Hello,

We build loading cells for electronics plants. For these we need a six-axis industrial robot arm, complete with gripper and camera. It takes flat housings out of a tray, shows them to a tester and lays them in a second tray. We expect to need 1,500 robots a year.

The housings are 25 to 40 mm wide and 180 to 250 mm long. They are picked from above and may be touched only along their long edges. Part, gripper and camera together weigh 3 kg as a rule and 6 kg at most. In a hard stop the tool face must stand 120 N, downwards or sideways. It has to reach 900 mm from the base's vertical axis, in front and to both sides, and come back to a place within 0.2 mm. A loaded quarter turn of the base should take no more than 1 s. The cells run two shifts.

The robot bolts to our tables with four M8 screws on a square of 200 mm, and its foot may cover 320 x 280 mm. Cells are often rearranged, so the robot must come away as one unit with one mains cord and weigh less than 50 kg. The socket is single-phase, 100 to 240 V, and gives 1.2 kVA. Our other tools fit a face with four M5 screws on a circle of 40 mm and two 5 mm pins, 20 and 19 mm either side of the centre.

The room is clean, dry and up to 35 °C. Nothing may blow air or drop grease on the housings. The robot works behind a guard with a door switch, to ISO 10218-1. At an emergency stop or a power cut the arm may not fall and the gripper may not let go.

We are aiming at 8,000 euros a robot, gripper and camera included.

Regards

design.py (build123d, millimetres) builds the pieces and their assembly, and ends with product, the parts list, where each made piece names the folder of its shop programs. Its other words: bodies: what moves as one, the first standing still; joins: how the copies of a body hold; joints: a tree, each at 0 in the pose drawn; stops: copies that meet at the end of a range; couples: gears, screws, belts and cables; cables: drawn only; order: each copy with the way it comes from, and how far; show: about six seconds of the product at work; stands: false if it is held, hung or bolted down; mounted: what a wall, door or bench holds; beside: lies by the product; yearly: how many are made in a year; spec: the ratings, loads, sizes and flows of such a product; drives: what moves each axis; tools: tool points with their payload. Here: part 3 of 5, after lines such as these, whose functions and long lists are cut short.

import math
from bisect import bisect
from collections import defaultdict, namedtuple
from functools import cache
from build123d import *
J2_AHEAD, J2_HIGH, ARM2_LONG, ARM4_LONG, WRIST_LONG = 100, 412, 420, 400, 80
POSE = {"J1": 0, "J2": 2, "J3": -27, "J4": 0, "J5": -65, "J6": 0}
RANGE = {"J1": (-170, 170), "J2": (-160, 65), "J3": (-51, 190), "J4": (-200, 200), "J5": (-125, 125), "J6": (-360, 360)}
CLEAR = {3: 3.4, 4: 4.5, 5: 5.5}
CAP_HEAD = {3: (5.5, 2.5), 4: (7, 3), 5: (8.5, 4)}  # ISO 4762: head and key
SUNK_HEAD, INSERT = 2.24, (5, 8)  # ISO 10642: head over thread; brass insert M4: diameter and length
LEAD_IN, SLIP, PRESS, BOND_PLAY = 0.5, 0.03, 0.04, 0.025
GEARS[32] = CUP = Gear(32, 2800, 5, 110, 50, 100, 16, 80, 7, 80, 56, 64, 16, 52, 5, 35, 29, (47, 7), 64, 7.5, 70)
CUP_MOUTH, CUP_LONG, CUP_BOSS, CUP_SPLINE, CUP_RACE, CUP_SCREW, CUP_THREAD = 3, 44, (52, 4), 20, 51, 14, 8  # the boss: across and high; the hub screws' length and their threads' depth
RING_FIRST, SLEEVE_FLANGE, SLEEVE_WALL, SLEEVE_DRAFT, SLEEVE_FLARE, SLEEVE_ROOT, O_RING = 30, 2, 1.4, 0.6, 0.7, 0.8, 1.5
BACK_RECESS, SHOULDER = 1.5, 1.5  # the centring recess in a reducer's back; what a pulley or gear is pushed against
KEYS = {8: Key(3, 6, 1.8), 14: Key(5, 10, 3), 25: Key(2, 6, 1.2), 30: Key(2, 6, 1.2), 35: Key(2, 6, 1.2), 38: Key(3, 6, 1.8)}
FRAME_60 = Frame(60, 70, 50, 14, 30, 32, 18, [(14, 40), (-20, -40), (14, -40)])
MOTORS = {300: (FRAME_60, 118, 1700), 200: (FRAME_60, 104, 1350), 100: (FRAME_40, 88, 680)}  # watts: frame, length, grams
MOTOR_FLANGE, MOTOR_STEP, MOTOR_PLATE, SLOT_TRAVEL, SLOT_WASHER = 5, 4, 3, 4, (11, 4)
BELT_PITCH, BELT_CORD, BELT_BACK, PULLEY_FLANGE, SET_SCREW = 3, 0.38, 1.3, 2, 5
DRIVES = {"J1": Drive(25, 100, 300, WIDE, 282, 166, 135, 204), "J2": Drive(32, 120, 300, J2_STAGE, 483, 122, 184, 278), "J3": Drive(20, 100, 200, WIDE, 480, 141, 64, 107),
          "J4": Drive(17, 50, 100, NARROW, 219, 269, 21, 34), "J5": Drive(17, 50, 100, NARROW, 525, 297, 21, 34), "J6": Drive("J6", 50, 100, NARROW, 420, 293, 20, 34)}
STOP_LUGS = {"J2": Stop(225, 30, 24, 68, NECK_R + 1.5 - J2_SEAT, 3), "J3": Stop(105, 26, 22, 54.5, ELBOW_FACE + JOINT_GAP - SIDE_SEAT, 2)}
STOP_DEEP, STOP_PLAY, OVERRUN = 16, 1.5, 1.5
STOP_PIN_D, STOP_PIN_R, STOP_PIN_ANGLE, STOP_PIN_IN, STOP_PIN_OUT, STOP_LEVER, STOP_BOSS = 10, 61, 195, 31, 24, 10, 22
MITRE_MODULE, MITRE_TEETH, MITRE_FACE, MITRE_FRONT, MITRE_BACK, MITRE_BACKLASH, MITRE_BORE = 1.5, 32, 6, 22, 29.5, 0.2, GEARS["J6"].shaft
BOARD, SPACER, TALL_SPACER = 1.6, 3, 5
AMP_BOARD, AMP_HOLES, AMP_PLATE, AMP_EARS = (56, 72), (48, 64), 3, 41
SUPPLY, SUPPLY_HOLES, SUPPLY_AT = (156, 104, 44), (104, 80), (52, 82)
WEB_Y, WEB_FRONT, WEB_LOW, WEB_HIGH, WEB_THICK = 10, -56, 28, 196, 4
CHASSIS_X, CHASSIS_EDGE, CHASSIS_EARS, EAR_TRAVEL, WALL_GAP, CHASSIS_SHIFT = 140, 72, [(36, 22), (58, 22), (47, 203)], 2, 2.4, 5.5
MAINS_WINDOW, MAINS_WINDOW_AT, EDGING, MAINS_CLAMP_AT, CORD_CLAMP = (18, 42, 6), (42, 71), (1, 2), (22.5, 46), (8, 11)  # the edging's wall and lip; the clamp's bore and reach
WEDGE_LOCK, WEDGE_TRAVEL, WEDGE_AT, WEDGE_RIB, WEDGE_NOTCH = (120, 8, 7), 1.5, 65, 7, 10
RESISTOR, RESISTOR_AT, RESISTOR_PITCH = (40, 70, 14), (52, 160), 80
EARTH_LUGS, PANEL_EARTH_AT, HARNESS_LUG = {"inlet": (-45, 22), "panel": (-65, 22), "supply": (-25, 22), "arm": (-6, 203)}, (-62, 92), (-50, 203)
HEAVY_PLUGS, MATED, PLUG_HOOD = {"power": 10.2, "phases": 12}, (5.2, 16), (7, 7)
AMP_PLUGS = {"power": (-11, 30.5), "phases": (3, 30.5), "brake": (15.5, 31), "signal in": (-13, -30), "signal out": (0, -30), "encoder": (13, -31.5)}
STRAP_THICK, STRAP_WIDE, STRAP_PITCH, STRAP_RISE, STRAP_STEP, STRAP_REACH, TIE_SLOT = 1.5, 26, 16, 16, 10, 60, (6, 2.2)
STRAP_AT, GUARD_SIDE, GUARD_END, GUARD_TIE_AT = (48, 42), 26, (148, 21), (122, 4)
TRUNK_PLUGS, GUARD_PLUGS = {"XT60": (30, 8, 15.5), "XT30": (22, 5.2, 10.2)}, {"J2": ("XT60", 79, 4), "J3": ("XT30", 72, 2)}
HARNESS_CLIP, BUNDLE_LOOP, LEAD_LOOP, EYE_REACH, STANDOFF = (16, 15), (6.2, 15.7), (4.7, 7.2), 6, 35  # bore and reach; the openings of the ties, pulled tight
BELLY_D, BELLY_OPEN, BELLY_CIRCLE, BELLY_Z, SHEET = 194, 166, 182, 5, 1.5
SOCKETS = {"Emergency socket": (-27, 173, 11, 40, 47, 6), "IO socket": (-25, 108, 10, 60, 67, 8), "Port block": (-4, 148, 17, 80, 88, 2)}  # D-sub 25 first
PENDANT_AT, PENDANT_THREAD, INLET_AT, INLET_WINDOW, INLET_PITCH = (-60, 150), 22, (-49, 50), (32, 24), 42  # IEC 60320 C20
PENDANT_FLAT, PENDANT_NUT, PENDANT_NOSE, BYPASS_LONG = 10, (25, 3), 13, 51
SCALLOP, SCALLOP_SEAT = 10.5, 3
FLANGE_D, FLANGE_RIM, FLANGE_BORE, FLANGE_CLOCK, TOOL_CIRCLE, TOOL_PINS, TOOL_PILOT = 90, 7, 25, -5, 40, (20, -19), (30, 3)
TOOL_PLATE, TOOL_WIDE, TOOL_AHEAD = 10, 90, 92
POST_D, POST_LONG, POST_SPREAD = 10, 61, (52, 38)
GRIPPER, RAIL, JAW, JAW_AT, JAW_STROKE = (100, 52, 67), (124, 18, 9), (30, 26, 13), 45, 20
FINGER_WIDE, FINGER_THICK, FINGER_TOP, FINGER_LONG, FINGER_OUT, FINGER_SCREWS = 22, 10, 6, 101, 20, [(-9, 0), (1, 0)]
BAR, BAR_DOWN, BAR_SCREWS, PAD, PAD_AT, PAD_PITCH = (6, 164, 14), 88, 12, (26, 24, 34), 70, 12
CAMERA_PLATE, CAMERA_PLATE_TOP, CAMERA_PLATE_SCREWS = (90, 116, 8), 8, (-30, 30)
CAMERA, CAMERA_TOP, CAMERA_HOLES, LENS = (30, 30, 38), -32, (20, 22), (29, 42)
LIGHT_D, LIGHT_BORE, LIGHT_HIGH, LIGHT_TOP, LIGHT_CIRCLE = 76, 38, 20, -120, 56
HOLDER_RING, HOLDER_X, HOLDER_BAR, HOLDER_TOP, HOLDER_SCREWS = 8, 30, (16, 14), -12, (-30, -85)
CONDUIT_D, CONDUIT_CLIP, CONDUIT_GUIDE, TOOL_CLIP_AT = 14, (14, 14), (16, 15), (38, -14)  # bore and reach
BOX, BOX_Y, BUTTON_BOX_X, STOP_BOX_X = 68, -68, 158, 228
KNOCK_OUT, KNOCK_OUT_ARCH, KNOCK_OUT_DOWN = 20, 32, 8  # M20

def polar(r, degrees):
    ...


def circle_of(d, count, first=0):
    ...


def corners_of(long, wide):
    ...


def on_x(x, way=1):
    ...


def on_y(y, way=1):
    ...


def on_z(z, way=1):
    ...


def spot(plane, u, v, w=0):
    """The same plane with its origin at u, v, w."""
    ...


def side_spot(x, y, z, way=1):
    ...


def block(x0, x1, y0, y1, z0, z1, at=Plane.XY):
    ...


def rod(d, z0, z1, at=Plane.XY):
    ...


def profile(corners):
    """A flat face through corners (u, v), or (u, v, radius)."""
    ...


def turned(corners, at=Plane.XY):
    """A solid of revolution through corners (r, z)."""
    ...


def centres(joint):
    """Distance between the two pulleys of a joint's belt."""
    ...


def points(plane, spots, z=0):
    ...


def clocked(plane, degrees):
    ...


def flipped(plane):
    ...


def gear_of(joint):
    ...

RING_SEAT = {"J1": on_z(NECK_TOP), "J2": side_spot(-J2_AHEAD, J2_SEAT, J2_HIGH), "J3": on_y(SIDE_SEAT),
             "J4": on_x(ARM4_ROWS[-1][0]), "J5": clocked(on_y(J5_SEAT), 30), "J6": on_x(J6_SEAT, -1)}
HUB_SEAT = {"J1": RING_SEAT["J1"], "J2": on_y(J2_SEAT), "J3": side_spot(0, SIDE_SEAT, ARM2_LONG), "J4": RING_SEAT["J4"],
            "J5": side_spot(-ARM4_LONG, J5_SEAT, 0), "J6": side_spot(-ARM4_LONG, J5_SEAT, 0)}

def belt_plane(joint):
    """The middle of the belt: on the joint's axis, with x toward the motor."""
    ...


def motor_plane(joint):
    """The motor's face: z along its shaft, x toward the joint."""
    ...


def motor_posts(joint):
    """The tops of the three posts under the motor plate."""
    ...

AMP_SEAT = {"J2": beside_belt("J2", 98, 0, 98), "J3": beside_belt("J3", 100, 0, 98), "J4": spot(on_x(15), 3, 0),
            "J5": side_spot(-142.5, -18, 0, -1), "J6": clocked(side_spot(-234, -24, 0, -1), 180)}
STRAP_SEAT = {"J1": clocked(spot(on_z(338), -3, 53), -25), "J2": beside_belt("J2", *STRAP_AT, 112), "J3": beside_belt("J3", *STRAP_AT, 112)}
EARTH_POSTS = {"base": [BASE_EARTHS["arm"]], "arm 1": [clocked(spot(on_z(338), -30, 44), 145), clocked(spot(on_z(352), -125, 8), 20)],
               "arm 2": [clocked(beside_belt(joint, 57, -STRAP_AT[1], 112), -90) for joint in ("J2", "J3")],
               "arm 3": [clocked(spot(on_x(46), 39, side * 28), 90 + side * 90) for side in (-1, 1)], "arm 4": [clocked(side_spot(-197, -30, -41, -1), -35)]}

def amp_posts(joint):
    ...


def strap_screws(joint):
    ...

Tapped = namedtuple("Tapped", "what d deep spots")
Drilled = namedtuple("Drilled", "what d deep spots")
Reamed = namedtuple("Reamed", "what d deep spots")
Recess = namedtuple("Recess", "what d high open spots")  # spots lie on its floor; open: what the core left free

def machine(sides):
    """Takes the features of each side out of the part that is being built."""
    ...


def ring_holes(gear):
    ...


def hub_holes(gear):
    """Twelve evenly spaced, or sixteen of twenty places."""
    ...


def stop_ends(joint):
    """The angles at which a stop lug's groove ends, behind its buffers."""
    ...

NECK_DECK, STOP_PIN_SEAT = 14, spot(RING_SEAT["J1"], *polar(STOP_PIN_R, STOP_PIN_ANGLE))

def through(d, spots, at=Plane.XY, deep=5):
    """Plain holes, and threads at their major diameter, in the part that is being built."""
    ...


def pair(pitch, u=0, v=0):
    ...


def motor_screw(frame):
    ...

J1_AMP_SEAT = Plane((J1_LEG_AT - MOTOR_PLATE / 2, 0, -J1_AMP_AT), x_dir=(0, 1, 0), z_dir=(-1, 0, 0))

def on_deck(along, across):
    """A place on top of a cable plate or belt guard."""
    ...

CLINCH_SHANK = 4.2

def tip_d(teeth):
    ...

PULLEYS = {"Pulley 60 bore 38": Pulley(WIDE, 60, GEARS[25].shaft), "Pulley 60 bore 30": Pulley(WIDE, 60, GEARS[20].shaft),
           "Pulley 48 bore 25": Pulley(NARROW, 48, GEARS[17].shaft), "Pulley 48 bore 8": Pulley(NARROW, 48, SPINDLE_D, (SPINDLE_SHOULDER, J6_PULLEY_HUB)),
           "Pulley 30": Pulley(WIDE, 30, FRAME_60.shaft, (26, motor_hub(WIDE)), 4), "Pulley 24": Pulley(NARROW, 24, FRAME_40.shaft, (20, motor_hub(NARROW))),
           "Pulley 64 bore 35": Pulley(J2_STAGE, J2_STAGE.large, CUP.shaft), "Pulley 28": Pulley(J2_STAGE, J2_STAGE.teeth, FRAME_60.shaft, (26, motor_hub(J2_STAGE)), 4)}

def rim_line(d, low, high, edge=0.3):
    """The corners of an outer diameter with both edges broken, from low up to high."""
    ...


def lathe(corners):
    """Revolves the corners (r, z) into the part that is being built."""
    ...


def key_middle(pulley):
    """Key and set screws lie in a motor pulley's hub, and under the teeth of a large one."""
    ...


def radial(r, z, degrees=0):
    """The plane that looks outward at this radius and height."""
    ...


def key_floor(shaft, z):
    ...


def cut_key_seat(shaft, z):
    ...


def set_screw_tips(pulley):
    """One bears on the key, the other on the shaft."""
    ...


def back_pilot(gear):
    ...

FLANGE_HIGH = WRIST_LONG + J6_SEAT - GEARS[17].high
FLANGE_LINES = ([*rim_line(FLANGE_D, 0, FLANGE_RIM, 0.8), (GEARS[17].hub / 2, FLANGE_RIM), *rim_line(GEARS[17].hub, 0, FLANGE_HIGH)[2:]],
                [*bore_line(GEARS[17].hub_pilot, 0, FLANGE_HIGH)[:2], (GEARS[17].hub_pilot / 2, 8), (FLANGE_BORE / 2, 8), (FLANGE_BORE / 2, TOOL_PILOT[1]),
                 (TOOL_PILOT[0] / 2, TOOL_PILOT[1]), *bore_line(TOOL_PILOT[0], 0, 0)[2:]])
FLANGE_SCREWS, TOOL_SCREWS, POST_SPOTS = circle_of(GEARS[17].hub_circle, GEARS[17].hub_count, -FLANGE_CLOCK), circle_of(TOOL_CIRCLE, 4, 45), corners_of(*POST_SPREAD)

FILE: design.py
FLANGE_WORK = {"tool face": (on_z(0, -1), [Drilled("reducer screws", CLEAR[3], FLANGE_HIGH + 1, points(Plane.XY, FLANGE_SCREWS)), Recess("screw heads", 6, 4, 0, points(on_z(3.5), FLANGE_SCREWS)),
                                           Tapped("tool screws", 5, 9.7, points(Plane.XY, TOOL_SCREWS)), Reamed("pin holes 5 H7", 5, 5, [(x, 0, 0) for x in TOOL_PINS])])}


def make_flange():
    with BuildPart() as part:
        lathe([*FLANGE_LINES[0], *FLANGE_LINES[1]])
        machine(FLANGE_WORK)
    return part.part


TOOL_PLAN = [(-TOOL_WIDE / 2, -TOOL_AHEAD), (TOOL_WIDE / 2, -TOOL_AHEAD), (TOOL_WIDE / 2, TOOL_WIDE / 2, 44), (-TOOL_WIDE / 2, TOOL_WIDE / 2, 44)]
TOOL_PLATE_WORK = {"flange side": (Plane.XY, [Drilled("cable way", 20, TOOL_PLATE + 1, [(0, 0, 0)]), Drilled("flange and post screws", CLEAR[5], TOOL_PLATE + 1, points(Plane.XY, TOOL_SCREWS + POST_SPOTS)),
                                              Recess("post screw heads", 10, 6, 0, points(on_z(-5.5), POST_SPOTS)), Reamed("pin holes", 5, 6.5, [(x, 0, 0) for x in TOOL_PINS]),
                                              Tapped("conduit clip screw", 4, TOOL_PLATE + 1.5, points(Plane.XY, [TOOL_CLIP_AT]))]),
                   "front": (on_y(0, -1), [Tapped("camera plate screws", 4, 10, [(x, -TOOL_AHEAD, -TOOL_PLATE / 2) for x in CAMERA_PLATE_SCREWS])])}


def milled(plan, low, high, work):
    with BuildPart() as part:
        extrude(on_z(low) * profile(plan), high - low)
        machine(work)
    return part.part


def make_tool_plate():
    return milled(TOOL_PLAN, -TOOL_PLATE, 0, TOOL_PLATE_WORK)


POST_WORK = {end: (on_z(0, way), [Tapped("screws", 5, 13, [(0, 0, z)])]) for end, way, z in (("top", 1, POST_LONG), ("bottom", -1, 0))}


def make_post():
    with BuildPart() as part:
        lathe([(0, 0), *rim_line(POST_D, 0, POST_LONG, LEAD_IN), (0, POST_LONG)])
        machine(POST_WORK)
    return part.part


# The finger lies on its side: x outward from the jaw's middle, y up from the jaw's underside.
FINGER_PLAN = [(-15, 0), (-15, -FINGER_TOP), (FINGER_OUT - FINGER_THICK, -FINGER_TOP, 4.5), (FINGER_OUT - FINGER_THICK, -FINGER_LONG), (FINGER_OUT, -FINGER_LONG), (FINGER_OUT, 0)]
FINGER_WORK = {"top": (clocked(on_y(0), 90), [Drilled("jaw screws", CLEAR[4], FINGER_TOP + 1, [(x, 0, 0) for x, y in FINGER_SCREWS])]),
               "outside": (clocked(on_x(0), 90), [Drilled("bar screws", CLEAR[4], FINGER_THICK + 1, points(on_x(FINGER_OUT), pair(BAR_SCREWS, -BAR_DOWN)))])}


def make_finger():
    return milled(FINGER_PLAN, -FINGER_WIDE / 2, FINGER_WIDE / 2, FINGER_WORK)


PAD_SPOTS = [(side * PAD_AT + k * PAD_PITCH / 2, 0) for side in (1, -1) for k in (1, -1)]
BAR_WORK = {"face": (Plane.XY, [Tapped("finger screws", 4, BAR[0] + 2, points(on_z(BAR[0]), circle_of(BAR_SCREWS, 2))), Drilled("pad screws", CLEAR[4], BAR[0] + 1, points(on_z(BAR[0]), PAD_SPOTS))])}


def rectangle(long, wide):
    return [(-long / 2, -wide / 2), (long / 2, -wide / 2), (long / 2, wide / 2), (-long / 2, wide / 2)]


def make_cross_bar():
    return milled(rectangle(BAR[1], BAR[2]), 0, BAR[0], BAR_WORK)


# A clear pad with a vee that takes the edge of the work: x up, y away from the bar.
PAD_PLAN = [(-PAD[2] / 2, 0, 3), (PAD[2] / 2, 0, 3), (PAD[2] / 2, PAD[0], 3), (0, PAD[0] - 9, 7), (-PAD[2] / 2, PAD[0], 3)]
PAD_WORK = {"back": (on_y(0, -1), [Drilled("insert holes", INSERT[0], INSERT[1] + 1.5, [(0, 0, k * PAD_PITCH / 2) for k in (1, -1)])])}


def make_pad():
    return milled(PAD_PLAN, -PAD[1] / 2, PAD[1] / 2, PAD_WORK)


# The camera plate stands on the front of the tool plate: x across, y up from the flange face.
CAMERA_FACE = on_y(-TOOL_AHEAD, -1)
CAMERA_SPOTS = [(u, CAMERA_TOP - CAMERA[2] / 2 + v) for u, v in corners_of(*CAMERA_HOLES)]
CAMERA_AHEAD = TOOL_AHEAD + CAMERA_PLATE[2] + CAMERA[1] / 2


def make_camera_plate():
    wide, high, thick = CAMERA_PLATE
    with BuildPart() as part:
        with BuildSketch():
            with Locations((0, CAMERA_PLATE_TOP - high / 2)):
                RectangleRounded(wide, high, 3)
        extrude(amount=thick)
        extrude(profile([(-24, -30, 2), (-2, -30, 2), (-13, 6, 2)]), thick, mode=Mode.SUBTRACT)
        through(CLEAR[4], [(x, -TOOL_PLATE / 2) for x in CAMERA_PLATE_SCREWS] + [(HOLDER_X, z) for z in HOLDER_SCREWS], deep=thick + 1)
        through(CLEAR[3], CAMERA_SPOTS, deep=thick + 1)
    return part.part


def make_light_holder():
    """A ring round the lens, on a bar that lies against the camera plate; the origin is on the lens's axis, on top of the light."""
    back = CAMERA[1] / 2
    with BuildPart() as part:
        with BuildSketch():
            Circle(LIGHT_D / 2)
            Circle(LIGHT_BORE / 2, mode=Mode.SUBTRACT)
        extrude(amount=HOLDER_RING)
        with BuildSketch():
            with Locations((HOLDER_X, back - HOLDER_BAR[1] / 2)):
                RectangleRounded(*HOLDER_BAR, 2)
        extrude(amount=HOLDER_TOP - LIGHT_TOP)
        through(CLEAR[3], circle_of(LIGHT_CIRCLE, 3, 90 + 75), deep=HOLDER_RING + 1)
        through(INSERT[0], [(HOLDER_X, z - LIGHT_TOP) for z in HOLDER_SCREWS], on_y(back, -1), 10)  # for M4 inserts
    return part.part


# ================================================================ bought drives
def flex_r(gear):
    return gear.size * 1.25


def mesh_band(g):
    """The heights between which the teeth mesh."""
    wide = g.size * 0.4
    return (CUP_MOUTH, CUP_MOUTH + wide) if g == CUP else (g.high - 4 - wide, g.high - 4)

def back_cover(g):
    """The corners of a reducer's back cover, from its bearing's seat over lip seal, pilot and O-ring groove to the rim."""
    back, seal, groove = -g.ring_pilot_high, g.shaft / 2 + 0.05, g.ring_pilot / 2 + 3
    floor = back + BACK_RECESS
    return [(g.bearing[0] / 2, floor + 1), (seal, floor + 1), (seal, floor), (back_pilot(g) / 2, floor), (back_pilot(g) / 2, back),
            *rim_line(g.ring_pilot - SLIP, back, 0, LEAD_IN)[:2], ((g.ring_pilot - SLIP) / 2, 0), (groove - 0.25, 0), (groove - 0.25, 0.8 * O_RING), (groove + 1.75, 0.8 * O_RING),
            (groove + 1.75, 0), (g.ring / 2, 0)]


def front_cover(g):
    """The corners of a reducer's hub, from its raceway over pilot and lip seal to its bearing's seat."""
    front, seal = g.high + g.hub_pilot_high, g.shaft / 2 + 0.05
    return [*raceway(g, 0), *rim_line(g.hub, 0, g.high, LEAD_IN)[2:], ((g.hub_pilot - SLIP) / 2, g.high), *rim_line(g.hub_pilot - SLIP, 0, front, LEAD_IN)[2:],
            (seal, front), (seal, front - 1), (g.bearing[0] / 2, front - 1)]


def make_flexspline(g):
    """The hat-shaped flexspline on the reducer's back cover."""
    r, top = flex_r(g), mesh_band(g)[1]
    with BuildPart() as part:
        lathe([*back_cover(g), (g.ring / 2, 3.5), (r + 0.6, 3.5), (r + 0.6, top), (r, top), (r, 3.5), (g.bearing[0] / 2, 3.5)])
        through(CLEAR[g.screw], ring_holes(g))
        through(3, circle_of(g.sleeve_circle, 3), on_z(-g.ring_pilot_high))
    return part.part


def race_high(g):
    return CUP_RACE if g == CUP else g.ring_high / 2 + 2


def raceway(g, play):
    middle, r = race_high(g), g.hub / 2 + play
    return [(r, middle - 2), (r + 2, middle), (r, middle + 2)]


def make_output_bearing(g):
    """The outer ring of the crossed roller bearing."""
    with BuildPart() as part:
        lathe([(g.hub / 2 + 0.04, 3.5), *raceway(g, 0.04), (g.hub / 2 + 0.04, g.ring_high), (g.ring / 2, g.ring_high), (g.ring / 2, 3.5)])
        through(CLEAR[g.screw], ring_holes(g), deep=g.high)
    return part.part


def make_circular_spline(g):
    """The circular spline with the bearing's inner ring and the front cover."""
    r, teeth = flex_r(g), mesh_band(g)[0]
    with BuildPart() as part:
        lathe([(r + 2.5, 4), (g.hub / 2, 4), *front_cover(g), (g.bearing[0] / 2, g.high - 3.2), (r + 0.65, g.high - 3.2), (r + 0.65, teeth), (r + 2.5, teeth)])
        through(g.screw, hub_holes(g), on_z(g.high), 3 * g.screw)
    return part.part


def make_cup_flexspline(g):
    """The cup, whose boss is fast to the bearing's inner ring and the front cover."""
    r, top, bore, seat = flex_r(g), CUP_MOUTH + CUP_LONG, g.shaft / 2 + SHOULDER, g.high + g.hub_pilot_high - 1.5 - g.bearing[1]
    boss, floor = CUP_BOSS[0] / 2, top - CUP_BOSS[1]
    with BuildPart() as part:
        lathe([(r, floor), (r, CUP_MOUTH), (r + 0.6, CUP_MOUTH), (r + 0.6, floor + 0.6), (boss, floor + 0.6), (boss, top), (g.hub / 2, top), *front_cover(g),
               (g.bearing[0] / 2, seat), (bore, seat), (bore, floor)])
        through(g.screw, hub_holes(g), on_z(g.high), CUP_THREAD)
    return part.part


def make_cup_circular_spline(g):
    """The circular spline on the reducer's back cover."""
    r, floor = flex_r(g) + 0.65, CUP_MOUTH - 0.5
    with BuildPart() as part:
        lathe([*back_cover(g), (g.ring / 2, floor + CUP_SPLINE), (r, floor + CUP_SPLINE), (r, floor), (g.bearing[0] / 2, floor)])
        through(CLEAR[g.screw], ring_holes(g), deep=g.high)
        through(3, circle_of(g.sleeve_circle, 3), on_z(-g.ring_pilot_high))
    return part.part


def make_cup_output_bearing(g):
    """The outer ring of the crossed roller bearing reaches over the cup to the circular spline. The ring screws' heads lie in notches of its rim."""
    r, bore, low, top = flex_r(g) + 3, g.hub / 2 + 0.04, CUP_MOUTH - 0.5 + CUP_SPLINE, g.ring_high + g.screw
    with BuildPart() as part:
        lathe([(r, low), (g.ring / 2, low), *rim_line(g.ring, low, top, LEAD_IN)[2:], (bore, top), *raceway(g, 0.04)[::-1], (bore, CUP_MOUTH + CUP_LONG), (r, CUP_MOUTH + CUP_LONG)])
        through(CLEAR[g.screw], ring_holes(g), deep=g.high)
        with BuildSketch(on_z(g.ring_high)):
            with PolarLocations(g.ring / 2, g.ring_count, RING_FIRST):
                SlotCenterToCenter(g.ring - g.ring_circle, CAP_HEAD[g.screw][0] + 1.5)
        extrude(amount=g.screw, mode=Mode.SUBTRACT)
    return part.part


def make_wave_generator(g, back, front):
    """The hollow input shaft with its cam and flexible bearing, and the retaining ring that its pulley or gear stops on."""
    r, (cam, top) = flex_r(g) - 0.05, mesh_band(g)
    low, high = BACK_RECESS + 1 + g.bearing[1] - g.ring_pilot_high, g.high + g.hub_pilot_high - 1 - g.bearing[1]
    with BuildPart() as part:
        lathe([(g.bore / 2, back), *rim_line(g.shaft, back, 0)[:2], (g.shaft / 2, low), (g.shaft / 2 + 1, low), (g.shaft / 2 + 1, cam), (r, cam), (r, top),
               (g.shaft / 2 + 1, top), (g.shaft / 2 + 1, high), (g.shaft / 2, high), *rim_line(g.shaft, 0, front)[2:], (g.bore / 2, front)])
        if front > g.pulley_at:
            cut_key_seat(g.shaft, (g.pulley_at + front) / 2)
        ring = g.pulley_at - SHOULDER if front > g.pulley_at else back + MITRE_BACK - MITRE_FRONT
        lathe([(g.shaft / 2 - 0.5, ring), (g.shaft / 2 + SHOULDER, ring), (g.shaft / 2 + SHOULDER, ring + SHOULDER), (g.shaft / 2 - 0.5, ring + SHOULDER)])
    return part.part


def make_bush(bore, d, long):
    """Bearing rings, washers and spacers."""
    with BuildPart() as part:
        with BuildSketch():
            Circle(d / 2)
            Circle(bore / 2, mode=Mode.SUBTRACT)
        extrude(amount=long)
    return part.part


def make_dowel(d, long):
    with BuildPart() as part:
        lathe([(0, 0), *rim_line(d, 0, long, LEAD_IN), (0, long)])
    return part.part


def make_diamond_pin(d, long, shank, waist):
    """Its shank is pressed into an H7 hole; its head is relieved along x, and bears on two lands across it."""
    p6, g6 = d + 0.02, d - 0.01  # ISO 286
    with BuildPart() as part:
        lathe([(0, 0), *rim_line(p6, 0, shank, LEAD_IN)[:2], (p6 / 2, shank), (g6 / 2, shank), *rim_line(g6, shank, long, LEAD_IN)[2:], (0, long)])
        with BuildSketch(on_z(shank)):
            Rectangle(2 * d, 2 * d)
            Polygon((waist / 2, 0), (0, waist), (-waist / 2, 0), (0, -waist), mode=Mode.SUBTRACT)
        extrude(amount=long, mode=Mode.SUBTRACT)
    return part.part


def make_o_ring(bore):
    with BuildPart() as part:
        Torus((bore + O_RING) / 2, O_RING / 2)
    return part.part


def motor_section(frame):
    """The square case with its corners relieved for the flange screws."""
    with BuildSketch() as section:
        Rectangle(frame.side, frame.side)
        with PolarLocations(frame.circle / 2 + 3, 4, 45):
            RectangleRounded(CAP_HEAD[motor_screw(frame)][0] + 7, 30, 1, mode=Mode.SUBTRACT)
    return section.sketch


def stator_long(watts):
    frame, long, grams = MOTORS[watts]
    return long - frame.brake - frame.encoder


def make_stator(watts):
    frame, long = MOTORS[watts][0], stator_long(watts)
    with BuildPart() as part:
        with BuildSketch():
            RectangleRounded(frame.side, frame.side, 3)
        extrude(amount=-MOTOR_FLANGE)
        extrude(motor_section(frame), -long)
        add(rod(frame.pilot, 0, 2.5))
        add([rod(frame.shaft + 0.08, -long, 6 - long), rod(frame.shaft + 2 * SHOULDER + 0.08, -8, 3), rod(frame.side / 2 + 1, 6 - long, -8)], mode=Mode.SUBTRACT)
        through(CLEAR[motor_screw(frame)], circle_of(frame.circle, 4, 45))
    return part.part


def make_rotor(watts):
    frame, long, grams = MOTORS[watts]
    with BuildPart() as part:
        lathe([(0, 5 - long), *rim_line(frame.shaft, 5 - long, frame.shaft_long, LEAD_IN), (0, frame.shaft_long)])
        add(rod(frame.side / 2, 6.1 - stator_long(watts), -8.1))
        add(rod(frame.shaft + 2 * SHOULDER, -8.1, MOTOR_STEP))
        cut_key_seat(frame.shaft, MOTOR_STEP + 0.5 + KEYS[frame.shaft].long / 2)
    return part.part


def motor_socket(frame, side):
    """Keyed plugs beside the encoder cap, from the brake's back: phases and brake on one side, the encoder's bus on the other."""
    y = sorted((side * frame.side * 0.3, side * frame.side * 0.49))
    return block(-frame.side * 0.2, frame.side * 0.2, *y, -10, 0)


def make_brake(frame):
    with BuildPart() as part:
        extrude(motor_section(frame), frame.brake)
        add(motor_socket(frame, 1))
        add(rod(frame.shaft + 0.08, 0, frame.brake), mode=Mode.SUBTRACT)
    return part.part


def make_encoder(frame):
    with BuildPart() as part:
        lathe([(0, -frame.encoder), (frame.side * 0.29, -frame.encoder, 2), (frame.side * 0.29, 0), (frame.shaft / 2 + 0.5, 0), (frame.shaft / 2 + 0.5, 4 - frame.encoder), (0, 4 - frame.encoder)])
        add([motor_socket(frame, -1), block(-5, 5, -frame.side * 0.35, -frame.side * 0.25, -10, 0)])
    return part.part


def make_belt(joint):
    """The belt's back on the tips of both pulleys; its teeth are left off."""
    stage, far = DRIVES[joint].stage, centres(joint)

    def loop(grow):
        large, small = tip_d(stage.large) / 2 + grow, tip_d(stage.teeth) / 2 + grow
        angle = math.degrees(math.acos((large - small) / far))
        (a, b), (c, d) = polar(large, angle), polar(small, angle)
        return Face(Wire([Edge.make_three_point_arc((a, b), (-large, 0), (a, -b)), Edge.make_line((a, -b), (far + c, -d)),
                          Edge.make_three_point_arc((far + c, -d), (far + small, 0), (far + c, d)), Edge.make_line((far + c, d), (a, b))]))

    with BuildPart() as part:
        extrude(loop(BELT_BACK), stage.belt / 2, both=True)
        extrude(loop(0), stage.belt / 2, both=True, mode=Mode.SUBTRACT)
    return part.part


# ================================================================ bought electrics and fittings
def make_supply():
    long, wide, high = SUPPLY
    with BuildPart() as part:
        add(block(-long / 2, long / 2, -wide / 2, wide / 2, 0, high))
        add(block(long / 2 - 14, long / 2, -wide / 2, wide / 2, 12, high), mode=Mode.SUBTRACT)
        add(block(long / 2 - 14, long / 2 - 2, -24, 44, 12, 28))  # terminal strip
        through(4, corners_of(*SUPPLY_HOLES), deep=6.5)
    return part.part


def make_resistor():
    wide, long, high = RESISTOR
    with BuildPart() as part:
        add([block(-wide / 2, wide / 2, -RESISTOR_PITCH / 2 - 5, RESISTOR_PITCH / 2 + 5, 0, 2), block(-wide / 2, wide / 2, -long / 2, long / 2, 0, high)])
        through(CLEAR[3], pair(RESISTOR_PITCH))
    return part.part


def make_heavy_plug(long):
    """An upright board socket with its plug; the lead leaves the end of the hood, along the board."""
    with BuildPart() as part:
        with BuildSketch():
            RectangleRounded(long, MATED[0], 1)
        extrude(amount=MATED[1])
        with BuildSketch(on_z(MATED[1])):
            RectangleRounded(long, PLUG_HOOD[0], 0.5)
        extrude(amount=PLUG_HOOD[1])
    return part.part


def make_socket(wide, high, pitch, nose, mouths):
    """A panel socket behind the plate (z < 0), with a tapped flange and its nose through the window."""
    with BuildPart() as part:
        with BuildSketch():
            RectangleRounded(wide + 2, pitch + 7, 1.5)
        extrude(amount=-5)
        with BuildSketch(on_z(-16)):
            RectangleRounded(wide, high, 1)
        extrude(amount=16 + SHEET + nose)
        add([block(-w / 2, w / 2, v - h / 2, v + h / 2, SHEET + nose - 7, 20) for v, w, h in mouths], mode=Mode.SUBTRACT)
        through(3, pair(pitch), deep=6)
    return part.part


INLET_MOUTH, IO_POLES = (19, 25), 46
SOCKET_MOUTHS = {"Emergency socket": [(0, 8.4, 38)], "IO socket": [(0, 7, IO_POLES / 2 * 2.54)],
                 "Port block": [(-28, 11.7, 11.7), (-6, 7.8, 8.5), (17, 5.1, 12.5), (35, 3, 3)]}  # RJ45, USB B, USB A, reset
ETHERNET_AT, ETHERNET_PLUG = (SOCKETS["Port block"][0], SOCKETS["Port block"][1] + SOCKET_MOUTHS["Port block"][0][0]), (13, 13, 24)


def make_plug(mouth, body, edge=2):
    """A plug whose tongue fills the mouth of its socket; z = 0 is the socket's face."""
    with BuildPart() as part:
        extrude(profile(rectangle(mouth[0] + PRESS, mouth[1] + PRESS)), -6.5)
        with BuildSketch():
            RectangleRounded(body[0], body[1], edge + 1)
        extrude(amount=body[2])
        chamfer(part.edges().group_by(Axis.Z)[-1], edge)
    return part.part


def make_io_plug():
    """Two rows of spring terminals."""
    (v, *mouth), high = SOCKET_MOUTHS["IO socket"][0], 10
    with BuildPart() as part:
        add(make_plug(mouth, (*SOCKETS["IO socket"][2:4], high), 0.4))
        with BuildSketch(on_z(high)):
            with GridLocations(4, 2.54, 2, IO_POLES // 2):
                Rectangle(1.8, 1.8)
        extrude(amount=-4, mode=Mode.SUBTRACT)
    return part.part


def make_pendant_socket():
    with BuildPart() as part:
        lathe([(0, -15), (9, -15), (9, -3), (14, -3), (14, 0), (PENDANT_THREAD / 2, 0), (PENDANT_THREAD / 2, PENDANT_NOSE), (0, PENDANT_NOSE)])
        add(block(-10, 10, PENDANT_FLAT, PENDANT_THREAD, 0, PENDANT_NOSE), mode=Mode.SUBTRACT)
    return part.part


def make_pendant_nut():
    with BuildPart() as part:
        with BuildSketch():
            RegularPolygon(PENDANT_NUT[0] / 2, 6, major_radius=False)
            Circle(PENDANT_NUT[0] / 2 + 1, mode=Mode.INTERSECT)
            Circle(PENDANT_THREAD / 2, mode=Mode.SUBTRACT)
        extrude(amount=PENDANT_NUT[1])
    return part.part


BYPASS_THREAD = PENDANT_NOSE - SHEET - PENDANT_NUT[1] - 0.5  # it seats on the socket's nose, clear of the nut


def make_bypass_plug():
    long = BYPASS_LONG - PENDANT_NUT[1] - 0.5
    with BuildPart() as part:
        lathe([(PENDANT_THREAD / 2, 0), (12.5, 0), (12.5, 4), (13, 4), (13, long, 3), (0, long), (0, BYPASS_THREAD), (PENDANT_THREAD / 2, BYPASS_THREAD)])
    return part.part


def make_indicator():
    with BuildPart() as part:
        lathe([(0, -9), (2, -9), (2, 0), (2.8, 0), (2.8, 0.8), (1.5, 1.6), (0, 1.6)])
    return part.part


def make_ring_terminal():
    with BuildPart() as part:
        add([rod(8, 0, 0.8), block(-2, 2, 0, 14, 0, 0.8), block(-2, 2, 8, 14, 0, 3.5)])
        through(4.3, [(0, 0)])
    return part.part


def make_clip(d, reach, screw):
    """A nylon P-clip: the screw at the origin, the loop along y at reach."""
    with BuildPart() as part:
        with BuildSketch(Plane.YZ):
            with Locations((reach, d / 2 + 1.5)):
                Circle(d / 2 + 1.3)
            with Locations((reach / 2 - 2.5, 1.3)):
                Rectangle(reach + 5, 2.6)
            with Locations((reach, d / 2 + 1.5)):
                Circle(d / 2 + 0.1, mode=Mode.SUBTRACT)
        extrude(amount=4, both=True)
        through(CLEAR[screw], [(0, 0)])
    return part.part


def make_tie_mount():
    """A cable tie on a self-adhesive foot, left loose as a guide."""
    with BuildPart() as part:
        add([block(-5, 5, -5, 5, 0, 1.5), rod(CONDUIT_GUIDE[0] + 2.4, -2.5, 2.5, spot(on_x(0), 0, CONDUIT_GUIDE[0] / 2 + 2))])
        through(CONDUIT_GUIDE[0], [(0, CONDUIT_GUIDE[0] / 2 + 2)], on_x(0))
    return part.part


def tie_loop(long, wide, at):
    """A tie pulled tight round an opening, into the part that is being built."""
    with BuildSketch(at) as loop:
        RectangleRounded(long + 2, wide + 2, 1.2)
        Rectangle(long, wide, mode=Mode.SUBTRACT)
    extrude(loop.sketch, 1.8, both=True)


def make_edge_clip(thick, wide):
    """It grips the edge of a plate at x < 0, and its tie holds a bundle that runs past that edge."""
    with BuildPart() as part:
        tie_loop(thick, wide, spot(Plane.XY, 1.2 + thick / 2, 0))
        add(block(-6, 1.2, -wide / 2, 7 - wide / 2, -AMP_PLATE / 2 - 1.2, AMP_PLATE / 2 + 1.2))
        add(block(-7, 0, -wide, wide, -AMP_PLATE / 2, AMP_PLATE / 2), mode=Mode.SUBTRACT)
    return part.part


def make_cable_tie(thick, wide):
    """Through two slots of a plate, round what lies on it."""
    with BuildPart() as part:
        tie_loop(wide, thick + STRAP_THICK, spot(Plane.YZ, 0, (thick - STRAP_THICK) / 2))
    return part.part


def make_eye_tie(thick, wide):
    """A cable tie whose head has an eye for a screw."""
    with BuildPart() as part:
        tie_loop(wide, thick, spot(Plane.YZ, EYE_REACH + wide / 2, 1 + thick / 2))
        add([rod(9, 0, 2), block(-1.8, 1.8, 0, EYE_REACH - 0.2, 0, 2)])
        through(CLEAR[4], [(0, 0)])
    return part.part


def make_trunk_plug(long, high, wide):
    """Plug and socket, mated, with a hood at each end; drawn as one."""
    with BuildPart() as part:
        with BuildSketch(spot(Plane.YZ, 0, high / 2)):
            RectangleRounded(wide, high, 1)
        extrude(amount=long / 2, both=True)
    return part.part


def make_edging():
    (wide, high, corner), (wall, lip) = MAINS_WINDOW, EDGING
    with BuildPart() as part:
        with BuildSketch(on_z(-wall), on_z(WEB_THICK)):
            RectangleRounded(wide + 2 * lip, high + 2 * lip, corner + lip)
        extrude(amount=wall)
        with BuildSketch():
            RectangleRounded(wide, high, corner)
        extrude(amount=WEB_THICK)
        with BuildSketch(on_z(-wall)):
            RectangleRounded(wide - 2 * wall, high - 2 * wall, corner - wall)
        extrude(amount=WEB_THICK + 2 * wall, mode=Mode.SUBTRACT)
    return part.part


def make_wedge_lock():
    """As tightened: its screw draws five wedges together, and every other one rides out."""
    long, spread, wide = WEDGE_LOCK
    high = spread - WEDGE_TRAVEL / 2
    with BuildPart() as part:
        for k in range(5):
            ends, (low, top) = [(k + end - 2.5) * long / 5 for end in (0, 1)], (0, high) if k % 2 else (spread - high, spread)
            lean = [(-1) ** (k + end) * (0 < k + end < 5) for end in (0, 1)]
            extrude(profile([(ends[end] - lean[end] * (y - spread / 2), y) for end, y in ((0, low), (1, low), (1, top), (0, top))]), wide / 2, both=True)
        head = spot(on_x(long / 2), spread - high / 2, 0)
        add(rod(CAP_HEAD[3][0], 0, 3, head))
        extrude(head.offset(3) * profile(circle_of(CAP_HEAD[3][1] / math.cos(math.pi / 6), 6)), -2, mode=Mode.SUBTRACT)
    return part.part


def make_gripper():
    """The case hangs from z = 0; the jaws run on a dovetail rail with a stop at each end and in the middle."""
    long, wide, high = GRIPPER
    with BuildPart() as part:
        with BuildSketch():
            RectangleRounded(long, wide, 3)
        extrude(amount=-high)
        extrude(on_x(0) * rail_section(-high, 0), RAIL[0] / 2, both=True)
        add([block(a, b, -RAIL[1] / 2 - 2, RAIL[1] / 2 + 2, -high - RAIL[2], -high) for a, b in
             ((-RAIL[0] / 2, -JAW_AT - JAW[0] / 2), (JAW_AT + JAW[0] / 2, RAIL[0] / 2), (JAW_STROKE + JAW[0] / 2 - JAW_AT, JAW_AT - JAW_STROKE - JAW[0] / 2))])
        add(rod(10, 0, 8, spot(Plane.XY, long / 2 - 10, 0)))  # M8 socket
        add([block(-long, long, side * wide / 2 - 1, side * wide / 2 + 1, -high + 8, -high + 11) for side in (1, -1)], mode=Mode.SUBTRACT)  # sensor grooves
        add([block(-1, 1, -2, 2, -high, 0, spot(Plane.XY, x, y)) for x, y in corners_of(long, wide - 18)], mode=Mode.SUBTRACT)
        add([block(1 - long / 2, long / 2 - 1, y - 2.1, y + 2.1, -high, 8.1 - high) for y in (PINION_D / 2 + 2, -PINION_D / 2 - 2)], mode=Mode.SUBTRACT)  # rack ways
        add(rod(PINION_D, 1.9 - high, 40.1 - high), mode=Mode.SUBTRACT)
        through(CLEAR[5], POST_SPOTS, deep=high + 1)
    return part.part


def rail_section(top, play):
    half, low = RAIL[1] / 2 + play, top - RAIL[2] - play
    return profile([(-half, low), (half, low), (half, low + 3), (half - 2, low + 5), (half - 2, top), (2 - half, top), (2 - half, low + 5), (-half, low + 3)])


JAW_DOWN, PINION_D = 4 + JAW[2], 16


def make_jaw():
    with BuildPart() as part:
        add(block(-JAW[0] / 2, JAW[0] / 2, -JAW[1] / 2, JAW[1] / 2, 0, JAW_DOWN - 1))
        extrude(on_x(0) * rail_section(JAW_DOWN, 0.04), JAW[0], both=True, mode=Mode.SUBTRACT)
        add([block(-JAW_AT - 5, 3, PINION_D / 2, PINION_D / 2 + 4, JAW_DOWN + 2, JAW_DOWN + 8), block(-7, 3, PINION_D / 2, PINION_D / 2 + 4, JAW_DOWN - 2, JAW_DOWN + 3)])  # rack
        through(4, FINGER_SCREWS, deep=7.2)
    return part.part


def make_gripper_pinion():
    with BuildPart() as part:
        add(rod(PINION_D - 0.1, 2, 40))
    return part.part


def make_camera():
    with BuildPart() as part:
        with BuildSketch():
            RectangleRounded(CAMERA[0], CAMERA[1], 2)
        extrude(amount=CAMERA[2])
        add(block(-7, 7, -6, 6, CAMERA[2], CAMERA[2] + 6))  # plug
        add(rod(25.4, 0, 5), mode=Mode.SUBTRACT)  # C-mount
        through(3, corners_of(*CAMERA_HOLES), side_spot(0, CAMERA[1] / 2, CAMERA[2] / 2))
    return part.part


def make_lens():
    r, long = LENS[0] / 2, LENS[1]
    with BuildPart() as part:
        lathe([(0, 4), (12.7, 4), (12.7, 0), (r - 1, 0), (r - 1, -12), (r, -13), (r, -23), (r - 1, -23), (r - 1, -31), (r, -31), (r, -long), (r - 3, -long), (r - 4, 3 - long), (0, 3 - long)])
    return part.part


def make_ring_light():
    with BuildPart() as part:
        lathe([(LIGHT_BORE / 2, 0), *rim_line(LIGHT_D, -LIGHT_HIGH, 0, 1)[::-1], (LIGHT_D / 2 - 3, -LIGHT_HIGH), (LIGHT_BORE / 2, -9)])
        through(3, circle_of(LIGHT_CIRCLE, 3, 90 + 75), deep=6)
    return part.part


def knock_outs(seam):
    """On the front and both sides of the stop box; the seam arches over each."""
    return [radial(BOX / 2, seam - KNOCK_OUT_DOWN, way) for way in (0, 180, 270)]


def make_box_base(high, arched=False):
    with BuildPart() as part:
        with BuildSketch():
            RectangleRounded(BOX, BOX, 5)
        extrude(amount=high)
        add(rod(16, 0, BOX / 2 + 14, side_spot(0, 0, 18)))  # gland
        add(block(3 - BOX / 2, BOX / 2 - 3, 3 - BOX / 2, BOX / 2 - 3, 3, high), mode=Mode.SUBTRACT)
        add(block(-15, 15, -20, BOX / 2 - 3, 3, high - 4))  # contact blocks
        for face in knock_outs(high) * arched:
            add(rod(KNOCK_OUT_ARCH, -3, 0, face))
            add(rod(KNOCK_OUT, -1, 0, face), mode=Mode.SUBTRACT)
    return part.part


def make_box_lid(high, guard=0):
    with BuildPart() as part:
        with BuildSketch():
            RectangleRounded(BOX, BOX, 5)
        extrude(amount=high)
        fillet(part.edges().group_by(Axis.Z)[-1], 3)
        if guard:
            lathe([(23, high), (30, high), (26, high + guard), (23, high + guard)])
            add(block(-14, 14, -40, 40, high + guard - 14, high + guard, clocked(Plane.XY, 40)), mode=Mode.SUBTRACT)
            add([rod(KNOCK_OUT_ARCH, -4, 0, face) for face in knock_outs(0)], mode=Mode.SUBTRACT)
        add([block(3 - BOX / 2, BOX / 2 - 3, 3 - BOX / 2, BOX / 2 - 3, 0, high - 4), rod(22, 0, high)], mode=Mode.SUBTRACT)
        through(7, corners_of(BOX - 15, BOX - 15), on_z(high), 2)
        for u, v in corners_of(BOX - 15, BOX - 15):  # the lid's captive screws
            head = spot(on_z(high - 2), u, v)
            add(rod(5.6, 0, 1.6, head))
            add([block(-1.6, 1.6, -0.4, 0.4, 0.6, 1.6, clocked(head, turn)) for turn in (0, 90)], mode=Mode.SUBTRACT)
    return part.part


def make_button(d, stem, head):
    with BuildPart() as part:
        lathe([(0, -20), (11, -20), (11, 0), (14, 0), (14, stem), (d / 2, stem), (d / 2, stem + head, head / 2), (0, stem + head)])
    return part.part


# ================================================================ screws
def shank(d, long):
    return [(0, -long), (d * 0.38, -long), (d / 2, d * 0.12 - long), (d / 2, 0)]


def key_socket(flats, top, deep):
    extrude(on_z(top) * profile(circle_of(flats / math.cos(math.pi / 6), 6)), -deep, mode=Mode.SUBTRACT)


def make_cap_screw(d, long):
    head, key = CAP_HEAD[d]
    with BuildPart() as part:
        lathe([*shank(d, long), (head / 2, 0), (head / 2, d * 0.9), (head * 0.45, d), (0, d)])
        key_socket(key, d, d * 0.55)
    return part.part


def make_button_screw(d, long):
    with BuildPart() as part:
        lathe([*shank(d, long), (d * 0.95, 0), (d * 0.95, d * 0.2, d * 0.25), (d * 0.42, d * 0.55), (0, d * 0.55)])
        key_socket(d / 2 + 0.5, d * 0.55, d * 0.33)
    return part.part


def make_sunk_screw(d, long):
    head = d * SUNK_HEAD / 2
    with BuildPart() as part:
        lathe([*shank(d, long)[:3], (d / 2, d / 2 - head), (head, 0), (0, 0)])
        key_socket(d / 2 + 0.5, 0, d * 0.4)
    return part.part


def make_pan_screw(d, long):
    head, high = {3: (5.6, 2.4), 4: (8, 3.1)}[d]
    with BuildPart() as part:
        lathe([*shank(d, long), (head / 2, 0), (head / 2, high, high * 0.6), (0, high)])
        add([block(-d / 2, d / 2, -0.45, 0.45, high * 0.4, high, clocked(Plane.XY, a)) for a in (0, 90)], mode=Mode.SUBTRACT)
    return part.part


def make_nut(high, collar=0):
    """M4, 7 across flats; the collar holds a nylon ring."""
    with BuildPart() as part:
        with BuildSketch():
            RegularPolygon(3.5, 6, major_radius=False)
        extrude(amount=high)
        add(turned([(0, 0), (3.45, 0), (4.2, 0.55), (4.2, high - 0.55), (3.45, high), (0, high)]), mode=Mode.INTERSECT)
        if collar:
            lathe([(0, high), (3.3, high), (2.8, high + collar), (0, high + collar)])
        through(4, [(0, 0)], deep=6)
    return part.part


def make_standoff():
    with BuildPart() as part:
        with BuildSketch():
            RegularPolygon(3.5, 6, major_radius=False)
        extrude(amount=STANDOFF)
        lathe([*shank(4, 10), (0, 0)])
        through(4, [(0, 0)], on_z(STANDOFF), 8)
    return part.part


def make_clinch_nut():
    with BuildPart() as part:
        lathe([(1.5, -0.9), (CLINCH_SHANK / 2, -0.9), (CLINCH_SHANK / 2, 0), (3.15, 0), (3.15, 1.5), (1.5, 1.5)])
    return part.part


def make_earth_stud():
    with BuildPart() as part:
        lathe([(0, 0), *((r, -z) for r, z in shank(4, 10)[::-1])])
    return part.part


def make_set_screw(d, long):
    with BuildPart() as part:
        lathe([*shank(d, long), (0, 0)])
        key_socket(d / 2, 0, long * 0.39)
    return part.part


# ================================================================ the pose, and the order in which every copy takes its place
LINKS = ["base", "arm 1", "arm 2", "arm 3", "arm 4", "arm 5", "arm 6"]
FRAME = {"base": Rot(0, 0, 90)}
FRAME["arm 1"] = FRAME["base"] * Rot(0, 0, POSE["J1"])
FRAME["arm 2"] = FRAME["arm 1"] * Pos(-J2_AHEAD, 0, J2_HIGH) * Rot(0, POSE["J2"], 0)
FRAME["arm 3"] = FRAME["arm 2"] * Pos(0, 0, ARM2_LONG) * Rot(0, POSE["J3"], 0)
FRAME["arm 4"] = FRAME["arm 3"] * Rot(POSE["J4"], 0, 0)
FRAME["arm 5"] = FRAME["arm 4"] * Pos(-ARM4_LONG, 0, 0) * Rot(0, POSE["J5"], 0)
FRAME["arm 6"] = FRAME["arm 5"] * Rot(-POSE["J6"], 0, 0) * clocked(on_x(-WRIST_LONG), 180).location
FRAME["floor"] = Location()
RING_LINK = {"J1": "base", "J2": "arm 1", "J3": "arm 3", "J4": "arm 4", "J5": "arm 5", "J6": "arm 5"}
HUB_LINK = {"J1": "arm 1", "J2": "arm 2", "J3": "arm 2", "J4": "arm 3", "J5": "arm 4", "J6": "arm 6"}
MOTOR_LINK = {**HUB_LINK, "J6": "arm 4"}
PLACES, BODIES = defaultdict(list), {link: [] for link in LINKS}
JOINTS, COUPLES, JOINS, AXIS_DRIVES, STOPS, NAMED = [], [], [], [], [], {}


def posed(link, plane=Plane.XY):
    return Plane(FRAME[link] * plane.location)


def listed(vector):
    return [round(v, 6) for v in vector]


def copy(piece, body, plane):
    PLACES[piece].append(plane.location)
    BODIES.setdefault(body, []).append(name := f"{piece}-{len(PLACES[piece])}")
    return name


def step(names, plane, travel):
    """These copies come in along the plane's normal: from above it, or with a negative travel from below."""
    return {"put": names if isinstance(names, list) else [names], "from": listed(plane.z_dir * math.copysign(1, travel)), "travel": abs(travel)}


def put(piece, body, plane, travel, spots=((0, 0),)):
    return step([copy(piece, body, spot(plane, s[0], s[1])) for s in spots], plane, travel)


def screws(kind, d, long, body, plane, spots=((0, 0),), further=2):
    return put(f"{kind} screw M{d}x{long}", body, plane, long + further, spots)


def aside(name, steps, plane, travel):
    return [{"group": name, "steps": steps}, step(f"@{name}", plane, travel)]


def hinge(name, on, moves, plane, **more):
    JOINTS.append({"name": name, "type": "hinge", "on": on, "moves": moves, "at": listed(plane.origin), "axis": listed(plane.z_dir), **more})


def key_name(key):
    return f"Key {key.side}x{key.side}x{key.long}"


def pulley_on(name, body, plane, role):
    """A pulley goes over its key up to the shaft's shoulder; two set screws keep it there."""
    pulley = PULLEYS[name]
    key = put(key_name(KEYS[pulley.bore]), body, Plane(plane.location * key_floor(pulley.bore, key_middle(pulley)).location), 4)
    NAMED[role] = wheel = copy(name, body, plane)
    travel = round(tip_d(pulley.teeth) / 2 - pulley.bore / 2 + 2)
    return [key, step(wheel, plane, 30), *(put(f"Set screw M{pulley.set_screw}x{SET_SCREW}", body, Plane(plane.location * tip.offset(SET_SCREW).location), travel) for tip in set_screw_tips(pulley))]


def input_pulley(joint):
    gear, seat = gear_of(joint), posed(RING_LINK[joint], RING_SEAT[joint])
    return pulley_on(f"Pulley {DRIVES[joint].stage.large} bore {gear.shaft}", f"{joint} input", seat.offset(gear.pulley_at), (joint, "large pulley"))


def reducer(joint):
    """The strain wave unit with its O-ring, and the axis that it carries."""
    size, gear, ring, hub, k = DRIVES[joint].unit, gear_of(joint), RING_LINK[joint], HUB_LINK[joint], int(joint[1])
    seat = posed(ring, RING_SEAT[joint])
    on_ring, on_hub = (ring, seat), (hub, clocked(seat, FLANGE_CLOCK + POSE["J6"]) if joint == "J6" else posed(hub, HUB_SEAT[joint]))
    flexspline, wave = copy(f"Flexspline {size}", *(on_hub if gear == CUP else on_ring)), copy(f"Wave generator {size}", f"{joint} input", seat)
    spline = copy(f"Circular spline {size}", *(on_ring if gear == CUP else on_hub))
    unit = [flexspline, wave, spline, copy(f"Output bearing {size}", ring, seat),
            copy(f"Input bearing {size}", ring, seat.offset(BACK_RECESS + 1 - gear.ring_pilot_high)), copy(f"Input bearing {size}", hub, seat.offset(gear.high + gear.hub_pilot_high - 1 - gear.bearing[1]))]
    NAMED[joint, "wave"] = wave
    hinge(joint, LINKS[k - 1], LINKS[k], seat.offset(race_high(gear)), range=[limit - POSE[joint] for limit in RANGE[joint]])
    hinge(f"{joint} input", ring if joint == "J6" else hub, f"{joint} input", seat.offset(gear.high / 2))
    spline_turns = joint == "J6" or gear == CUP  # as seen from the link that carries the input
    ratio = (DRIVES[joint].ratio + spline_turns) * (1 if hub == LINKS[k] and gear != CUP else -1)
    COUPLES.append({"follows": f"{joint} input", "drive": joint, "ratio": ratio, "between": [wave, spline if spline_turns else flexspline], "unit": True})
    return seat, [step(unit, seat, 20), put(f"O-ring {gear.ring_pilot + 6}", ring, seat.offset(0.4 * O_RING), -30)]


def sleeve_in(joint, piece):
    gear, ring = gear_of(joint), RING_LINK[joint]
    back = posed(ring, RING_SEAT[joint]).offset(-gear.ring_pilot_high)
    return back, [put(piece, ring, back, -80), screws("Button", 3, 6, ring, flipped(back).offset(SLEEVE_FLANGE), circle_of(gear.sleeve_circle, 3))]


def ring_on(joint, seat, steps):
    gear = gear_of(joint)
    return [*aside(f"{joint} reducer", steps, seat, 60), screws("Cap", gear.screw, gear.ring_high + 2 * gear.screw, RING_LINK[joint], seat.offset(gear.ring_high), ring_holes(gear))]


def stop_pin():
    JOINS.append(["Stop pin-1", "Base-1", "glue"])  # retaining compound, in a blind hole
    return put("Stop pin", "base", posed("base", STOP_PIN_SEAT).offset(-STOP_PIN_IN), STOP_PIN_IN + 4)


def stop_buffers(joint):
    """Each lies against an end of the groove, and is glued to its floor."""
    stop, (first, last) = STOP_LUGS[joint], stop_ends(joint)
    buffers = [copy(f"Stop buffer {joint}", "arm 2", posed("arm 2", clocked(HUB_SEAT[joint], angle).offset(stop.mouth))) for angle in (first + stop.buffer / 2, last - stop.buffer / 2)]
    JOINS.extend([buffer, "Arm 2-1", "glue"] for buffer in buffers)
    return step(buffers, posed("arm 2", HUB_SEAT[joint]), -STOP_DEEP - 5)


def hollow_joint(joint):
    """A reducer with its cable sleeve goes onto the link that holds its ring. A pulley that passes the hub's pilot is fitted first."""
    seat, steps = reducer(joint)
    return ring_on(joint, seat, steps + sleeve_in(joint, f"Cable sleeve {DRIVES[joint].unit}")[1] + (input_pulley(joint) if joint not in ("J2", "J3") else []))

def hub_screws(joint):
    gear, link = gear_of(joint), HUB_LINK[joint]
    return screws("Cap", gear.screw, CUP_SCREW if gear == CUP else 4 * gear.screw, link, posed(link, HUB_SEAT[joint]).offset(gear.high + gear.wall), hub_holes(gear), 170)


def board_on(piece, body, seat, holes, spacer):
    spots = corners_of(*holes)
    return [put(f"Spacer {spacer}", body, seat, 10, spots), put(piece, body, seat.offset(spacer), 15), put("Lock washer M3", body, seat.offset(spacer + BOARD), 5, spots),
            screws("Pan", 3, spacer + 5, body, seat.offset(spacer + BOARD + 0.4), spots)]


def amplifier_on(link, seat, plate):
    sheet = put("Amplifier heat sheet", link, spot(seat, 0, 13), 10)
    JOINS.append([sheet["put"][0], plate["put"][0], "glue"])  # self-adhesive
    spacers, board, *fixings = board_on("Amplifier board", link, seat, AMP_HOLES, SPACER)
    plugs = [put(f"{name.capitalize()} plug", link, seat.offset(SPACER + BOARD), 5, [AMP_PLUGS[name]]) for name in HEAVY_PLUGS]
    JOINS.extend([plug["put"][0], board["put"][0], "solder"] for plug in plugs)  # socket and plug are drawn as one
    return [sheet, spacers, *aside(f"{board['put'][0]} with sockets", [board, *plugs], seat, 15), *fixings]


def edge_seat(plate, half, v):
    """On the edge of a plate that lies on the plane, half to one side of its middle: x outward, y as the plane's."""
    outward = plate.x_dir * math.copysign(1, half)
    return Plane(plate.from_local_coords((half, v, AMP_PLATE / 2)), x_dir=outward, z_dir=outward.cross(plate.y_dir))


# The harness is tied on both sides of J1 to J4, so that no twist reaches a plug: before ("in") and behind ("out") the joint; on whose amplifier's plate, and where.
AMP_EDGE, J1_LEG = AMP_BOARD[0] / 2 + 0.5, Plane(motor_plane("J1").location * J1_AMP_SEAT.location).offset(-MOTOR_PLATE)
EDGE_CLIPS = {"J2 in": ("J1", edge_seat(J1_LEG, -FRAME_60.side / 2, 19)), "J3 out": ("J4", edge_seat(AMP_SEAT["J4"], AMP_EDGE, 0)),
              "J4 in": ("J4", edge_seat(AMP_SEAT["J4"], -AMP_EDGE, 29)), "J4 out": ("J5", edge_seat(AMP_SEAT["J5"], -AMP_EDGE, 29))}
# The motor leads of J2 and J3 go down outside the belt's loop, each side's through a clip.
LEAD_CLIPS = {(joint, side): (joint, edge_seat(AMP_SEAT[joint], AMP_EDGE, side * 25)) for joint in ("J2", "J3") for side in (1, -1)}
HARNESS_EYE, PLUG_EYE = clocked(spot(on_x(CHASSIS_X), *HARNESS_LUG), 180), clocked(amp_posts("J4")[0].offset(AMP_PLATE + STANDOFF), 180)


def edge_clips(joint, plate):
    link = MOTOR_LINK[joint]
    edges = [(piece, posed(link, at)) for piece, clips in (("Edge clip", EDGE_CLIPS), ("Lead clip", LEAD_CLIPS)) for owner, at in clips.values() if owner == joint]
    steps = [step(copy(piece, link, edge), Plane(edge.origin, z_dir=edge.x_dir), 8) for piece, edge in edges]
    JOINS.extend([clip["put"][0], plate["put"][0], "clamp"] for clip in steps)
    return steps


def earth_points(link, posts=None):
    return [s for post in posts or EARTH_POSTS[link] for seat in [posed(link, post)]
            for s in (put("Earth terminal", link, seat, 10), put("Lock washer", link, seat.offset(0.8), 10), screws("Cap", 4, 8, link, seat.offset(1.6)))]


def wrist_plug():
    """The plug of the wrist's length of the trunk is tied to a standoff, which is also the J4 amplifier's upper screw."""
    eye = posed("arm 3", PLUG_EYE)
    tie, plug = put("Plug eye tie", "arm 3", eye, 10), copy("Trunk plug XT30", "arm 3", spot(eye, 0, EYE_REACH + TRUNK_PLUGS["XT30"][2] / 2, 1))
    JOINS.append([tie["put"][0], plug, "tie"])
    return [put("Standoff", "arm 3", eye.offset(-STANDOFF), 12), tie, screws("Cap", 4, 8, "arm 3", eye.offset(2)), step(plug, Plane(eye.origin, z_dir=eye.x_dir), -15)]


def amplifier(joint, travel):
    link = MOTOR_LINK[joint]
    seat, ears = posed(link, AMP_SEAT[joint]), pair(2 * AMP_EARS)
    plate = put("Amplifier plate", link, seat, 10)
    washers = [put("Lock washer", link, seat.offset(AMP_PLATE), 5, ears)] if link == "arm 2" else []
    return [*aside(f"{joint} amplifier", [plate, *edge_clips(joint, plate), *amplifier_on(link, seat.offset(AMP_PLATE), plate)], seat, travel), *washers,
            screws("Cap", 4, 8 if washers else 12, link, seat.offset(AMP_PLATE + 0.8 * len(washers)), ears[1:] if joint == "J4" else ears)]


def motor(joint, travel):
    """The motor unit is built on its plate, hung in, and drawn away from the joint until the belt is taut."""
    drive, link, spin = DRIVES[joint], MOTOR_LINK[joint], f"{joint} rotor"
    frame, face = MOTORS[drive.watts][0], posed(link, motor_plane(joint))
    back = face.offset(-stator_long(drive.watts) - frame.brake)
    unit = [copy(f"Stator {drive.watts} W", link, face), copy(f"Rotor {drive.watts} W", spin, face), copy(f"Brake {drive.watts} W", link, back), copy(f"Encoder {drive.watts} W", link, back)]
    corners, bolted = circle_of(frame.circle, 4, 45), frame == FRAME_60
    steps = [put("J1 motor plate" if joint == "J1" else f"Motor plate {frame.side}", link, face, 10), step(unit, face, -130),
             screws("Cap", motor_screw(frame), 14 if bolted else 8, link, flipped(face).offset(MOTOR_FLANGE), corners),
             *([put("Lock nut M4", link, face.offset(MOTOR_PLATE), 8, corners)] if bolted else []),
             *pulley_on(f"Pulley {drive.stage.teeth}", spin, face.offset(drive.stage.reach - drive.stage.wide / 2), (joint, "small pulley"))]
    if joint == "J1":
        steps += edge_clips(joint, steps[0]) + amplifier_on(link, posed(link, J1_LEG).offset(MOTOR_PLATE), steps[0])
    tops = [posed(link, post).offset(MOTOR_PLATE) for post in motor_posts(joint)]
    belt = copy(f"Belt {drive.belt}", link, posed(link, belt_plane(joint)))
    hinge(spin, link, spin, face)
    COUPLES.append({"follows": spin, "drive": "J6 shaft" if joint == "J6" else f"{joint} input", "between": [NAMED[joint, "small pulley"], NAMED[joint, "large pulley"]], "belt": belt})
    AXIS_DRIVES.append({"joint": joint, "by": unit[:2], "rated": drive.rated, "peak": drive.peak, "speed": drive.speed, "brake": True, **({"with": "J5"} if joint == "J6" else {})})
    belt_on = {"put": [belt], "in_place": "wound"}  # an endless belt, laid slack over both pulleys once the motor is hung in
    long = 22 if frame.side == 60 else 18
    return [*aside(f"{joint} motor unit", steps, tops[0], travel), belt_on, step([copy("Slot washer", link, top) for top in tops], tops[0], 10),
            step([copy(f"Cap screw M4x{long}", link, top.offset(SLOT_WASHER[1])) for top in tops], tops[0], long + 2)]


def wrist_motors():
    """The J6 motor's plate lies under the J5 belt, so that motor is hung in first; its own belt lies on top and goes on last."""
    inner, outer = motor("J5", 110), motor("J6", 110)
    return outer[:2] + inner + outer[2:]


def deck_plane(joint, *place):
    return Plane(STRAP_SEAT[joint].location * on_deck(*place).location)


def cable_plate(joint):
    link, guard = MOTOR_LINK[joint], joint in GUARD_PLUGS
    seat = posed(link, STRAP_SEAT[joint])
    plate = put("Belt guard" if guard else "Cable plate", link, seat, 90)
    steps = [plate, screws("Cap", 4, 12, link, seat.offset(STRAP_THICK), strap_screws(joint), 80)]
    ties = [copy("Cable tie", link, posed(link, deck_plane(joint, *place))) for place in [(STRAP_AT[0], 0)] + [GUARD_TIE_AT] * guard]
    if guard:
        kind, *place = GUARD_PLUGS[joint]
        steps.append(put(f"Trunk plug {kind}", link, posed(link, deck_plane(joint, *place)), 10))
        ties.append(copy(f"Plug tie {kind}", link, posed(link, deck_plane(joint, *place))))
        JOINS.append([ties[-1], steps[-1]["put"][0], "tie"])
    JOINS.extend([tie, plate["put"][0], "tie"] for tie in ties)
    return [*steps, {"put": ties, "in_place": "tied"}]


def link_on(link, joint, travel):
    return step(copy(link.capitalize(), link, posed(link)), posed(RING_LINK[joint], RING_SEAT[joint]), travel)


def cover_on(piece, link, rim, spots, travel):
    rim = posed(link, rim)
    return [step(copy(piece, link, posed(link)), rim, travel), screws("Pan", 4, 10, link, rim.offset(SCALLOP_SEAT), spots, 40)]
